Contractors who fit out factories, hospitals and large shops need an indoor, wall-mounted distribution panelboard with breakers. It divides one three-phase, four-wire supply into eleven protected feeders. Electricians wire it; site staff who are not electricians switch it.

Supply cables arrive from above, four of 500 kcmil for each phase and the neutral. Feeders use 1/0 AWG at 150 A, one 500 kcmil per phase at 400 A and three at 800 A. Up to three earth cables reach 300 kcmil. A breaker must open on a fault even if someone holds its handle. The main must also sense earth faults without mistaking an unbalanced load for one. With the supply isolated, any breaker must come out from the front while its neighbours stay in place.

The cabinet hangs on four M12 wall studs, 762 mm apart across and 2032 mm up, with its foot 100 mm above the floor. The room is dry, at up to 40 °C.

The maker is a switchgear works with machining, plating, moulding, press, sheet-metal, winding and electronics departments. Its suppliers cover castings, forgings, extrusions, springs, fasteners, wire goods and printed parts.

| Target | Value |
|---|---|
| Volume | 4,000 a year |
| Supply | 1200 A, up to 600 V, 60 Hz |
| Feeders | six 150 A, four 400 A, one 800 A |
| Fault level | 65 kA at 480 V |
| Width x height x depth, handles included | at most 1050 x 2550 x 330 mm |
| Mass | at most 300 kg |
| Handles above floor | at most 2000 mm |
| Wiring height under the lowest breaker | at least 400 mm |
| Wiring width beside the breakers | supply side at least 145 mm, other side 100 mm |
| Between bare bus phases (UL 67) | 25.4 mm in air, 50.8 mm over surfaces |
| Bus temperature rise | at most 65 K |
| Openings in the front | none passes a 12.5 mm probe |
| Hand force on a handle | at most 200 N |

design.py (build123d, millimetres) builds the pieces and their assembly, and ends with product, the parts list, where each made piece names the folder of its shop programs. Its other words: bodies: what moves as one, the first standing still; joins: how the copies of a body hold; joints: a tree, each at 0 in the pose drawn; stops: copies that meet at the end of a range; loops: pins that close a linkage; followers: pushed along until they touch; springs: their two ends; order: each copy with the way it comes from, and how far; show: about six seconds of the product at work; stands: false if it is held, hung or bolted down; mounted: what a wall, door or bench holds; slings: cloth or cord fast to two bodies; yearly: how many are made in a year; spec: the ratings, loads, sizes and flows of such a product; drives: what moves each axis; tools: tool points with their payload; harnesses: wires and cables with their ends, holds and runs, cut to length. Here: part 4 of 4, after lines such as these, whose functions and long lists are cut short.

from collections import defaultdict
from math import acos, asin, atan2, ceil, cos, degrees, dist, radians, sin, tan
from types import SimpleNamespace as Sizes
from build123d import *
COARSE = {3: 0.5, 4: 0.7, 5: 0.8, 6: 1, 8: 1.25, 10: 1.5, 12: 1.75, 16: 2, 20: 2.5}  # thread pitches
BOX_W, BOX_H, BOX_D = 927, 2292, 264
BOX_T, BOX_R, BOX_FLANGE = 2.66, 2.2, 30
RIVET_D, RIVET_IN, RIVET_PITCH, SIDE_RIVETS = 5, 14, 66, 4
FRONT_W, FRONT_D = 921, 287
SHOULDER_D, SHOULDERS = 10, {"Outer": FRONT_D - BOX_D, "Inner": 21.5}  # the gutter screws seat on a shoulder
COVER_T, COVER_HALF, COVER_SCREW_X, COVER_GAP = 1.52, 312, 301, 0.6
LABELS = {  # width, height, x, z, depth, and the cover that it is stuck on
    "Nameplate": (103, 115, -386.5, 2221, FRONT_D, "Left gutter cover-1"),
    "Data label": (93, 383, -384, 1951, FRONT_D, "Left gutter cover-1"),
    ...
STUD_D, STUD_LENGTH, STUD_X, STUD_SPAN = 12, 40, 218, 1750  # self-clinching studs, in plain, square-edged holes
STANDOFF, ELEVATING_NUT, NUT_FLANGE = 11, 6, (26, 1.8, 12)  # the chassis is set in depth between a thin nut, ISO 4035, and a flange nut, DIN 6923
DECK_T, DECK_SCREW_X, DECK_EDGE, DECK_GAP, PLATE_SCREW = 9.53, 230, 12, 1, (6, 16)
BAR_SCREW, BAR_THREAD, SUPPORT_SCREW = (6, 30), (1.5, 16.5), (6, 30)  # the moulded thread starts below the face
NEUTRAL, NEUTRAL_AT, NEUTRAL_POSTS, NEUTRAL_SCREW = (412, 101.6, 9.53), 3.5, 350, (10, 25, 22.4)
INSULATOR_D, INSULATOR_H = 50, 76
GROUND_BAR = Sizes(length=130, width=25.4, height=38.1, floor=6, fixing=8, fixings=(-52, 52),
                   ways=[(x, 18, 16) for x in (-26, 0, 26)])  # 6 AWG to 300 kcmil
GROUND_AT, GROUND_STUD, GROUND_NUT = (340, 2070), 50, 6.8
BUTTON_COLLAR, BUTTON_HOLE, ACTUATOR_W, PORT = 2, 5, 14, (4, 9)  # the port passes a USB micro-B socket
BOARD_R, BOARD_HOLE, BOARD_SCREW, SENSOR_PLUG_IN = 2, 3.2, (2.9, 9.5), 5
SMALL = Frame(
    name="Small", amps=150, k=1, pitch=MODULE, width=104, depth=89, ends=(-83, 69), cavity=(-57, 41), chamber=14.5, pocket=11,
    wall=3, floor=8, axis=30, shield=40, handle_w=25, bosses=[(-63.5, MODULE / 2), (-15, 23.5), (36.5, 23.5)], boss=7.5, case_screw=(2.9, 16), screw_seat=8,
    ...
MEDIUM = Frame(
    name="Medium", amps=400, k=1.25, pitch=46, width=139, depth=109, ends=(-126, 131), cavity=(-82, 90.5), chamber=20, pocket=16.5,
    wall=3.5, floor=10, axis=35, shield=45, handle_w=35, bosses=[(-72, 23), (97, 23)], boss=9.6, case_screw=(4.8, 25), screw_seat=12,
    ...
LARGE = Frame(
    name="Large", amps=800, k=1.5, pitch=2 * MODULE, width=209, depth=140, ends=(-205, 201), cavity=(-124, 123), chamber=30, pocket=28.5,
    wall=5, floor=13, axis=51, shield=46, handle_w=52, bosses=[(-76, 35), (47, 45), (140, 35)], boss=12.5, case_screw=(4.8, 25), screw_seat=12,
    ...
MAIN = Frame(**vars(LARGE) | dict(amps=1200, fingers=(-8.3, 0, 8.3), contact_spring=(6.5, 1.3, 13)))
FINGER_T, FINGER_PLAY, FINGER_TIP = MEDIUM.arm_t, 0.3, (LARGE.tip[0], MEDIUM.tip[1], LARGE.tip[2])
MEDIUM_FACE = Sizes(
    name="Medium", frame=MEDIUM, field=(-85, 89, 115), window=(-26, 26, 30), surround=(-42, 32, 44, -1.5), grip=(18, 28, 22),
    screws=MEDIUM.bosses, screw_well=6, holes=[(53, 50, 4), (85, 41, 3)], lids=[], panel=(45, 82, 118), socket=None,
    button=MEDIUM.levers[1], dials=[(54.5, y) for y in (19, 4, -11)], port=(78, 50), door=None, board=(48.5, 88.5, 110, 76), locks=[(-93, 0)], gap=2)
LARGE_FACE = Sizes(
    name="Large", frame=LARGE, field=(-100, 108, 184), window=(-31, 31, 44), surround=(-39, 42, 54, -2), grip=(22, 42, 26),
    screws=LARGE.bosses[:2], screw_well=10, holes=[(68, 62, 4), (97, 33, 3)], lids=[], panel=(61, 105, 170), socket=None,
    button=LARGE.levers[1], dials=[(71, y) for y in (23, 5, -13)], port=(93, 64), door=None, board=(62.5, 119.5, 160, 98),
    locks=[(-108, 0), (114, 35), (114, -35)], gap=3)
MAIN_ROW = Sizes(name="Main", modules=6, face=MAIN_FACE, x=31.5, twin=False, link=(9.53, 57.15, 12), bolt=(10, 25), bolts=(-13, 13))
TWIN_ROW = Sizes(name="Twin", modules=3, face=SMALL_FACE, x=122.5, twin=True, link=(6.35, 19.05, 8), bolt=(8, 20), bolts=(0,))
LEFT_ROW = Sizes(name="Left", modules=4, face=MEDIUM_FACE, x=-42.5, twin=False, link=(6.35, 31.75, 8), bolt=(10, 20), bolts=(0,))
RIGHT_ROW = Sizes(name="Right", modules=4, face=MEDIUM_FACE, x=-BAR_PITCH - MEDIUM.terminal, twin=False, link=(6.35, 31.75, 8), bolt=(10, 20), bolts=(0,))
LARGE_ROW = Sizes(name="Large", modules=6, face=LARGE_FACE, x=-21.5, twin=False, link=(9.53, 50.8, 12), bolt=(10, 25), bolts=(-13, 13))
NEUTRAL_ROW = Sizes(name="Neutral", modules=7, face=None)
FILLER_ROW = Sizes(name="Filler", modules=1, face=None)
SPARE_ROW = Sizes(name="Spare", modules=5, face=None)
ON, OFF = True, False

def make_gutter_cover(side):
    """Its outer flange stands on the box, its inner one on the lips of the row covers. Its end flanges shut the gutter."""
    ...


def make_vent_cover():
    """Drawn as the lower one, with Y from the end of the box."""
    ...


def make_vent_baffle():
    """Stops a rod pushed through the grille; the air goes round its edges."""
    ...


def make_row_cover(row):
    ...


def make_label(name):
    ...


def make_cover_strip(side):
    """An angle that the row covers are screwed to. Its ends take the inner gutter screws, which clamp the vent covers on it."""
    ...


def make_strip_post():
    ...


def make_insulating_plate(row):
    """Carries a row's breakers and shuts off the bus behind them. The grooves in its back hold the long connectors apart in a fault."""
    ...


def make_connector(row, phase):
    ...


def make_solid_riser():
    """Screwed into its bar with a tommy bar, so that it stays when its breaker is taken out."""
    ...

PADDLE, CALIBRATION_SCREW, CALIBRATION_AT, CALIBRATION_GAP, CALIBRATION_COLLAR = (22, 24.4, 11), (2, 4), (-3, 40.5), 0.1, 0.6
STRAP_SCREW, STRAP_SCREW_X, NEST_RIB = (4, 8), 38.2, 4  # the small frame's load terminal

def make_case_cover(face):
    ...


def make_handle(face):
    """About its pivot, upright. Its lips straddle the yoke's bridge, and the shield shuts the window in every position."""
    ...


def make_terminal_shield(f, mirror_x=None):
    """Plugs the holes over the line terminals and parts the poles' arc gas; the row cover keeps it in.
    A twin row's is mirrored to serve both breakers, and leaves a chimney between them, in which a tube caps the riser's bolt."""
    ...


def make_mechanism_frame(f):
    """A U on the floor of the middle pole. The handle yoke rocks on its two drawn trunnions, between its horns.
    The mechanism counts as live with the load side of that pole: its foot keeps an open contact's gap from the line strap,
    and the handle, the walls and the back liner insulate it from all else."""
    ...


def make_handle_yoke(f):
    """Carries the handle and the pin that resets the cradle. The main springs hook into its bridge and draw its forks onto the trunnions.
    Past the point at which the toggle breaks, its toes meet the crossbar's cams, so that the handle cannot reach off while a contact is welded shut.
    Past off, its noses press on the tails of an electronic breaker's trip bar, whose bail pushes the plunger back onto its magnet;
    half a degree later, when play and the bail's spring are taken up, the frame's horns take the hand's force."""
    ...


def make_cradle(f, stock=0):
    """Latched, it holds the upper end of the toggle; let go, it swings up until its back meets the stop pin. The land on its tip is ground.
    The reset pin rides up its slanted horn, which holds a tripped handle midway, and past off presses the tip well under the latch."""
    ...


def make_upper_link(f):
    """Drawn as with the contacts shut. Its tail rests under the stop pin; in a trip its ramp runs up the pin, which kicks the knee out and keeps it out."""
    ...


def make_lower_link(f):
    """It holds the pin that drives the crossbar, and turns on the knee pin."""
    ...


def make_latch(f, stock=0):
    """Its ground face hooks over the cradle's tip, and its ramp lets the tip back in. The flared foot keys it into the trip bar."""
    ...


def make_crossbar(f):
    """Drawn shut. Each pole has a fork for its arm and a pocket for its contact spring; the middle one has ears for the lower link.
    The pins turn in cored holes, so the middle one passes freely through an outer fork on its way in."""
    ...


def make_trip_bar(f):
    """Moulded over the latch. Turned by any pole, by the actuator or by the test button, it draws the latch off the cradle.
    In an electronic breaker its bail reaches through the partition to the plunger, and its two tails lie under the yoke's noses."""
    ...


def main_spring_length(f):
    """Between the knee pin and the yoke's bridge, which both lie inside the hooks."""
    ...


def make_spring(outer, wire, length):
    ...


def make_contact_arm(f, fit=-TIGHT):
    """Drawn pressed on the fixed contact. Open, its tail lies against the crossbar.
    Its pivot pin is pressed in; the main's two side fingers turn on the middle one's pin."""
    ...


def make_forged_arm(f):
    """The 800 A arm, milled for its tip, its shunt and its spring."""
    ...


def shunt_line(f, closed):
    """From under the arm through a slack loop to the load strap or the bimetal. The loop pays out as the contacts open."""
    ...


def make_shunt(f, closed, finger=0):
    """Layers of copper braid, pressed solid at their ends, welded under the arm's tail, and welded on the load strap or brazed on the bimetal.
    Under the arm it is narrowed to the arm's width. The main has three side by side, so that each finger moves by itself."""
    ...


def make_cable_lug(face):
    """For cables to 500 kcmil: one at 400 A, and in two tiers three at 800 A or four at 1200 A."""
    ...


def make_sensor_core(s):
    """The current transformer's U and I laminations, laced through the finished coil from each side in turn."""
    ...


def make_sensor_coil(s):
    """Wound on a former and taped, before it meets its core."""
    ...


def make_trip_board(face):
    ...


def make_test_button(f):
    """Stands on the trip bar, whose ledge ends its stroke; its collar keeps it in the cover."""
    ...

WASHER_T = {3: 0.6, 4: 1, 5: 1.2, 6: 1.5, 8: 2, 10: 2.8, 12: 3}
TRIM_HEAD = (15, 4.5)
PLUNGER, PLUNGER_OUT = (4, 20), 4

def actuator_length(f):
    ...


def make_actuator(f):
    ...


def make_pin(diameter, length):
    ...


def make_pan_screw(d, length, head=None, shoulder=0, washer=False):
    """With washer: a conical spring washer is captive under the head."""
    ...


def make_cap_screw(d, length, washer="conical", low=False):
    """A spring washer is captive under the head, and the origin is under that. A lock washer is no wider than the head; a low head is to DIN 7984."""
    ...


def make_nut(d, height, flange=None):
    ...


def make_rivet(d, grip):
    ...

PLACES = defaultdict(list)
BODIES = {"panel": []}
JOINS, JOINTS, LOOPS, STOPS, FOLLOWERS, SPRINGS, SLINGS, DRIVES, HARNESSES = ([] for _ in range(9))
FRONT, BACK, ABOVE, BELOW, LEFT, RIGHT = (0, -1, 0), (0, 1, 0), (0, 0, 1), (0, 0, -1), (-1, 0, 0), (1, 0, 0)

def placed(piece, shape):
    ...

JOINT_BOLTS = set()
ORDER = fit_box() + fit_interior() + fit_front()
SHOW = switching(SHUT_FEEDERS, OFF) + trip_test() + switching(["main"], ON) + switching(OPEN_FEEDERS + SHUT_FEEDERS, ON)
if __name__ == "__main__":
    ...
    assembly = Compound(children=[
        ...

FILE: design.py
        *placed("Medium lug", make_cable_lug(MEDIUM_FACE)),  # Medium lug
        *placed("Medium crossbar", make_crossbar(MEDIUM)),  # Medium crossbar
        *placed("Medium contact arm", make_contact_arm(MEDIUM)),  # Medium contact arm
        *placed("Medium arm pin", make_pin(MEDIUM.pin, MEDIUM.pins["arm"])),  # Medium arm pin
        *placed("Medium contact spring", make_spring(*MEDIUM.contact_spring)),  # Medium contact spring
        *placed("Medium shunt", make_shunt(MEDIUM, OFF)),  # Medium shunt
        *placed("Medium mechanism frame", make_mechanism_frame(MEDIUM)),  # Medium mechanism frame
        *placed("Medium frame screw", make_pan_screw(*MEDIUM.frame_screw, washer=True)),  # Medium frame screw
        *placed("Medium frame pin", make_pin(MEDIUM.pin, MEDIUM.pins["frame"])),  # Medium frame pin
        *placed("Medium handle yoke", make_handle_yoke(MEDIUM)),  # Medium handle yoke
        *placed("Medium handle", make_handle(MEDIUM_FACE)),  # Medium handle
        *placed("Medium yoke pin", make_pin(MEDIUM.pin, MEDIUM.pins["yoke"])),  # Medium yoke pin
        *placed("Medium link pin", make_pin(MEDIUM.pin, MEDIUM.pins["link"])),  # Medium link pin
        *placed("Medium knee pin", make_pin(MEDIUM.pin, MEDIUM.pins["knee"])),  # Medium knee pin
        *placed("Medium cradle", make_cradle(MEDIUM)),  # Medium cradle
        *placed("Medium lower link", make_lower_link(MEDIUM)),  # Medium lower link
        *placed("Medium upper link", make_upper_link(MEDIUM)),  # Medium upper link
        *placed("Medium main spring", make_spring(*MEDIUM.main_spring, main_spring_length(MEDIUM))),  # Medium main spring
        *placed("Medium trip bar", make_trip_bar(MEDIUM)),  # Medium trip bar
        *placed("Medium latch", make_latch(MEDIUM)),  # Medium latch
        *placed("Medium trip spring", make_spring(*MEDIUM.trip_spring)),  # Medium trip spring
        *placed("Medium test button", make_test_button(MEDIUM)),  # Medium test button
        *placed("Medium sensor core", make_sensor_core(MEDIUM.sensor)),  # Medium sensor core
        *placed("Medium sensor coil", make_sensor_coil(MEDIUM.sensor)),  # Medium sensor coil
        *placed("Medium lug bolt", make_cap_screw(*MEDIUM.lug_bolt, low=True)),  # Medium lug bolt
        *placed("Medium trip board", make_trip_board(MEDIUM_FACE)),  # Medium trip board
        *placed("Medium trip actuator", make_actuator(MEDIUM)),  # Medium trip actuator
        *placed("Medium trip plunger", make_pin(*PLUNGER)),  # Medium trip plunger
        *placed("Medium mounting screw", make_cap_screw(*MEDIUM.mount_screw, washer="lock")),  # Medium mounting screw
        *placed("Medium terminal shield", make_terminal_shield(MEDIUM)),  # Medium terminal shield
        *placed("Right riser", make_solid_riser()),  # Right riser
        *placed("Right connector B", make_connector(RIGHT_ROW, "B")),  # Right connector B
        *placed("Right connector C", make_connector(RIGHT_ROW, "C")),  # Right connector C
        *placed("Right insulating plate", make_insulating_plate(RIGHT_ROW)),  # Right insulating plate
        *placed("Large connector A", make_connector(LARGE_ROW, "A")),  # Large connector A
        *placed("Large connector B", make_connector(LARGE_ROW, "B")),  # Large connector B
        *placed("Large connector C", make_connector(LARGE_ROW, "C")),  # Large connector C
        *placed("Large insulating plate", make_insulating_plate(LARGE_ROW)),  # Large insulating plate
        *placed("Large case cover", make_case_cover(LARGE_FACE)),  # Large case cover
        *placed("Large crossbar", make_crossbar(LARGE)),  # Large crossbar
        *placed("Large contact arm", make_forged_arm(LARGE)),  # Large contact arm
        *placed("Large contact spring", make_spring(*LARGE.contact_spring)),  # Large contact spring
        *placed("Large shunt", make_shunt(LARGE, OFF)),  # Large shunt
        *placed("Large handle", make_handle(LARGE_FACE)),  # Large handle
        *placed("Large sensor coil", make_sensor_coil(LARGE.sensor)),  # Large sensor coil
        *placed("Large trip board", make_trip_board(LARGE_FACE)),  # Large trip board
        *placed("Left cover strip", make_cover_strip(-1)),  # Left cover strip
        *placed("Strip post", make_strip_post()),  # Strip post
        *placed("Right cover strip", make_cover_strip(1)),  # Right cover strip
        *placed("Mounting nut", make_nut(STUD_D, NUT_FLANGE[2], NUT_FLANGE)),  # Mounting nut
        *placed("Vent cover", make_vent_cover()),  # Vent cover
        *placed("Vent baffle", make_vent_baffle()),  # Vent baffle
        *placed("Baffle rivet", make_rivet(4, 2 * COVER_T)),  # Baffle rivet
        *placed("End screw", make_pan_screw(6, 12, TRIM_HEAD)),  # End screw
        *placed("Neutral row cover", make_row_cover(NEUTRAL_ROW)),  # Neutral row cover
        *placed("Main row cover", make_row_cover(MAIN_ROW)),  # Main row cover
        *placed("Filler row cover", make_row_cover(FILLER_ROW)),  # Filler row cover
        *placed("Twin row cover", make_row_cover(TWIN_ROW)),  # Twin row cover
        *placed("Left row cover", make_row_cover(LEFT_ROW)),  # Left row cover
        *placed("Right row cover", make_row_cover(RIGHT_ROW)),  # Right row cover
        *placed("Large row cover", make_row_cover(LARGE_ROW)),  # Large row cover
        *placed("Spare row cover", make_row_cover(SPARE_ROW)),  # Spare row cover
        *placed("Left gutter cover", make_gutter_cover(-1)),  # Left gutter cover

        *placed("Outer gutter screw", make_pan_screw(6, 8, TRIM_HEAD, SHOULDERS["Outer"])),  # Outer gutter screw
        *placed("Inner gutter screw", make_pan_screw(6, 8, TRIM_HEAD, SHOULDERS["Inner"])),  # Inner gutter screw
        *placed("Right gutter cover", make_gutter_cover(1)),  # Right gutter cover
        *placed("Nameplate", make_label("Nameplate")),  # Nameplate
        *placed("Data label", make_label("Data label")),  # Data label
        *placed("Code label", make_label("Code label")),  # Code label
        *placed("Listing label", make_label("Listing label")),  # Listing label
        *placed("Main label", make_label("Main label")),  # Main label
        *placed("Danger label", make_label("Danger label")),  # Danger label
    ])

GREY, CASE_GREY, CASE_BLACK = "#a3aaa5 paint", "#dcdde0 plastic", "#2a2a2c plastic"
GALVANISED, TINNED = ("galvanised steel DX51D", "zinc steel"), ("copper ETP", "tin")
PAINTED, PLATED, LUG_METAL = ("steel DC01", GREY), ("steel DC01", "zinc steel"), ("aluminium 6061-T6", "tin")
MADE = {
    "Box": (GALVANISED[0], GREY), "End wall": (GALVANISED[0], GREY),
    **{name: PAINTED for name in PLACES if name.endswith(("gutter cover", "row cover")) or name.startswith("Vent")},
    **{name: ("polyester film", "white plastic") for name in LABELS},
    **{name: GALVANISED for name in PLACES if name.endswith(("rail", "cover strip", "post", "bracket", "saddle"))},
    **{name: ("GPO-3 laminate", "#9c2f26 plastic") for name in PLACES if name.endswith("insulating plate")},
    **{name: (TINNED[0], "#b5402c epoxy") for name in PLACES if "connector" in name or "bridge" in name},  # epoxy coated between their pads
    **{name: TINNED for name in PLACES if name.endswith(("riser", "terminal block"))},
    **{name: ("BMC", "#55585a plastic") for name in PLACES if name.endswith("terminal shield")},
    "Bus support": ("BMC", "#9c2f26 plastic"), "Neutral bar": TINNED,
    "Phase bar": (TINNED[0], "#b5402c epoxy"),  # epoxy coated but for its joint faces
    "Neutral block": LUG_METAL, "Ground bar": LUG_METAL, "Setting dial": ("PBT-GF30 V0", "#55555a plastic"),
}
BREAKER_PIECES = {
    "base": ("BMC", CASE_BLACK), "case cover": ("BMC", CASE_GREY), "handle": ("BMC", "black plastic"),
    "crossbar": ("BMC", "#6b4a32 plastic"), "trip bar": ("BMC", "#6b4a32 plastic"), "arc chute": ("BMC", "#8d8f8c plastic"),
    "test button": ("PBT-GF30 V0", "#8f1f3a plastic"), "trip board": ("FR4", "green plastic"),
    **dict.fromkeys(("mechanism frame", "handle yoke"), ("structural steel S355", PLATED[1])),
    **dict.fromkeys(("upper link", "lower link", "arc plate", "magnet yoke", "armature"), PLATED),
    **dict.fromkeys(("cradle", "latch"), ("steel C45", "blackened steel")),
    **dict.fromkeys(("main spring", "contact spring", "trip spring"), ("spring steel", "steel")),
    "line strap": ("copper ETP", "silver"), "load strap": ("copper ETP", "#b5402c epoxy"), "contact arm": ("copper ETP", "copper"),
    "side contact arm": ("copper ETP", "copper"), "back liner": ("polyester film", "white plastic"),
    "contact tip": ("silver contact AgSnO2", "silver"),
    "lug": LUG_METAL, "bimetal": ("bimetal strip steel", "steel"),
    "sensor core": ("grain-oriented electrical steel", "steel"), "sensor coil": ("copper winding", "copper"),
}
MADE |= {f"{size} {piece}": made for size in ("Small", "Medium", "Large", "Main") for piece, made in BREAKER_PIECES.items()}
MADE |= {"Small load strap": ("nickel silver", "silver"), "Neutral sensor core": BREAKER_PIECES["sensor core"]}


def screw_unit(name, d, length, grams, shoulder=0):
    return {"bought": name, "material": "steel", "finish": "zinc steel", "grams": grams,
            "threads": [{"male": True, "d": d, "pitch": COARSE[d], "from": [0, 0, -shoulder], "to": [0, 0, -shoulder - length]}]}


def hardened_pin(d, length):
    return {"bought": f"hardened dowel pin {d} m6 x {length}", "material": "bearing steel 100Cr6", "finish": "steel", "grams": round(0.0062 * d * d * length, 1)}


def sprung_screw(d, length, head="socket cap", washer="conical"):
    name = f"{head} screw M{d}x{length} with captive {washer} spring washer"
    return screw_unit(name, d, length - WASHER_T[d], round(0.0062 * d * d * (length + 3 * d), 1))


def braid(f, width=None):
    width, thick, line = width or f.shunt[0], f.shunt[1], shunt_line(f, ON)
    length = round(sum(map(dist, line, line[1:])))
    return {"bought": f"flat copper braid shunt {width} x {thick} with pressed ends", "material": "copper braid webbing", "finish": "copper", "flexible": True,
            "grams": round(0.005 * width * thick * length)}


BOUGHT = {
    "Box rivet": {"bought": f"RIVET {RIVET_D}x{2 * BOX_T}"},
    "Baffle rivet": {"bought": f"RIVET 4x{2 * COVER_T}"},
    **{f"{row} gutter screw": screw_unit(f"truss head shoulder screw M6, shoulder {SHOULDER_D} x {length}", 6, 8, 20, length) for row, length in SHOULDERS.items()},
    "End screw": screw_unit("truss head screw M6x12", 6, 12, 7),
    "Mounting stud": {"bought": f"STUD M{STUD_D}x{STUD_LENGTH}"},
    "Elevating nut": {"bought": f"ISO4035 M{STUD_D}"},
    "Mounting nut": {"bought": f"serrated flange nut M{STUD_D}", "material": "steel", "finish": "zinc steel", "grams": 18,
                     "threads": [{"male": False, "d": STUD_D, "pitch": COARSE[STUD_D], "from": [0, 0, 0], "to": [0, 0, NUT_FLANGE[2]]}]},
    "Ground stud": {"bought": f"STUD M{GROUND_BAR.fixing}x{GROUND_STUD}"},
    "Ground nut": {"bought": "ISO4032 M8"},
    "Calibration screw": {"bought": "ISO4026 M{}x{}".format(*CALIBRATION_SCREW)},
    "Small shunt paid out": braid(SMALL),
    "Main shunt": braid(MAIN, FINGER_T),
    **{f"Main {side} shunt": braid(MAIN, round((MAIN.shunt[0] + FINGER_T) / 2 - MAIN.fingers[-1], 1)) for side in ("lower", "upper")},
    "Board screw": {"bought": "TAPPING {}x{}".format(*BOARD_SCREW)},
    "Small strap screw": sprung_screw(*STRAP_SCREW, "pan head"),
    "Neutral insulator": {"bought": "standoff insulator 50 x 76, M10, 1500 V", "material": "BMC", "finish": "#9c2f26 plastic", "grams": 210,
                          "threads": [{"male": False, "d": 10, "pitch": 1.5, "from": [0, 0, a], "to": [0, 0, b]} for a, b in ((0, 20), (INSULATOR_H, INSULATOR_H - 20))]},
    "Neutral screw": {"bought": "ISO10642 M{}x{}".format(*NEUTRAL_SCREW)},
    "Pan screw M6x10": {"bought": "ISO7045 M6x10"},
    "Plate screw": sprung_screw(*PLATE_SCREW, "pan head"),
    "Support screw": sprung_screw(*SUPPORT_SCREW, "pan head"),
    "Bar screw": sprung_screw(*BAR_SCREW),
    **{f"Wire screw M{d}": {"bought": f"ISO4026 M{d}x{d}"} for d in (12, 16, 20)},
    **{f"Joint bolt M{d}x{length}": sprung_screw(d, length) for d, length in JOINT_BOLTS},
}
for size in (SMALL, MEDIUM, LARGE):
    BOUGHT |= {
        **{f"{size.name} {kind} pin": hardened_pin(size.pin, length) for kind, length in size.pins.items()},
        f"Case screw {size.case_screw[0]}": {"bought": "TAPPING {}x{}".format(*size.case_screw)},
        f"{size.name} frame screw": sprung_screw(*size.frame_screw, "pan head"),
        f"{size.name} mounting screw": sprung_screw(*size.mount_screw, washer="lock"),
        f"{size.name} shunt": braid(size),
    }
    if size.sensor:
        actuator = f"flux-shift trip solenoid 24 V, {size.kick} N, {ACTUATOR_W} x {ACTUATOR_W} x {actuator_length(size):.0f}"
        BOUGHT |= {f"{size.name} lug bolt": sprung_screw(*size.lug_bolt, "low head socket cap"),
                   f"{size.name} trip actuator": {"bought": actuator, "material": "steel", "finish": "zinc steel", "grams": 30},
                   f"{size.name} trip plunger": {"bought": actuator, "material": "steel", "finish": "steel", "grams": 2}}

PIECES = {name: BOUGHT[name] if name in BOUGHT else {"folder": name.lower().replace(" ", "_"), "material": MADE[name][0], "finish": MADE[name][1]}
          for name in PLACES}

# Supply: 600Y/347 V at most, 1200 A, from the site's cables to the main's lugs, the neutral lugs and the ground bar.
# Feeders: six of 150 A, four of 400 A and one of 800 A, each from bar to connector, line strap, tips, arm, shunt, bimetal (at 150 A), load strap and lug.
# Each electronic trip unit is fed by its three sensor coils, 0.1 A at full load, and pulses its solenoid at 24 V.
# The main's also has the sensor on the neutral bar, so that it tells a ground fault from an unbalanced load.
product = {
    "name": "Distribution panelboard with moulded case breakers, 1200 A",
    "yearly": 4000,
    "pieces": PIECES,
    "bodies": BODIES,
    "joins": JOINS,
    "joints": JOINTS,
    "loops": LOOPS,
    "stops": STOPS,
    "followers": FOLLOWERS,
    "springs": SPRINGS,
    "slings": SLINGS,
    "drives": DRIVES,
    "harnesses": HARNESSES,
    "order": ORDER,
    "show": SHOW,
    "stands": False,
    "mounted": ["Box-1"],
    "spec": {
        "size": [BOX_W, FRONT_D, BOX_H],
        "grams": 260000,
        "volts": 600, "amps": MAIN.amps, "hz": 60, "ka": 65, "watts_lost": 900, "cooling": "AN", "ip": "IP20",
        "mates": [[f"{f.name} line strap-1", f"lug M{f.bolt}"] for f in (SMALL, MEDIUM, LARGE)],
        "swap": {"pull": list(FRONT), "grip": "Medium case cover-1", "release": "screws", "live": False, "tools": True},
    },
}
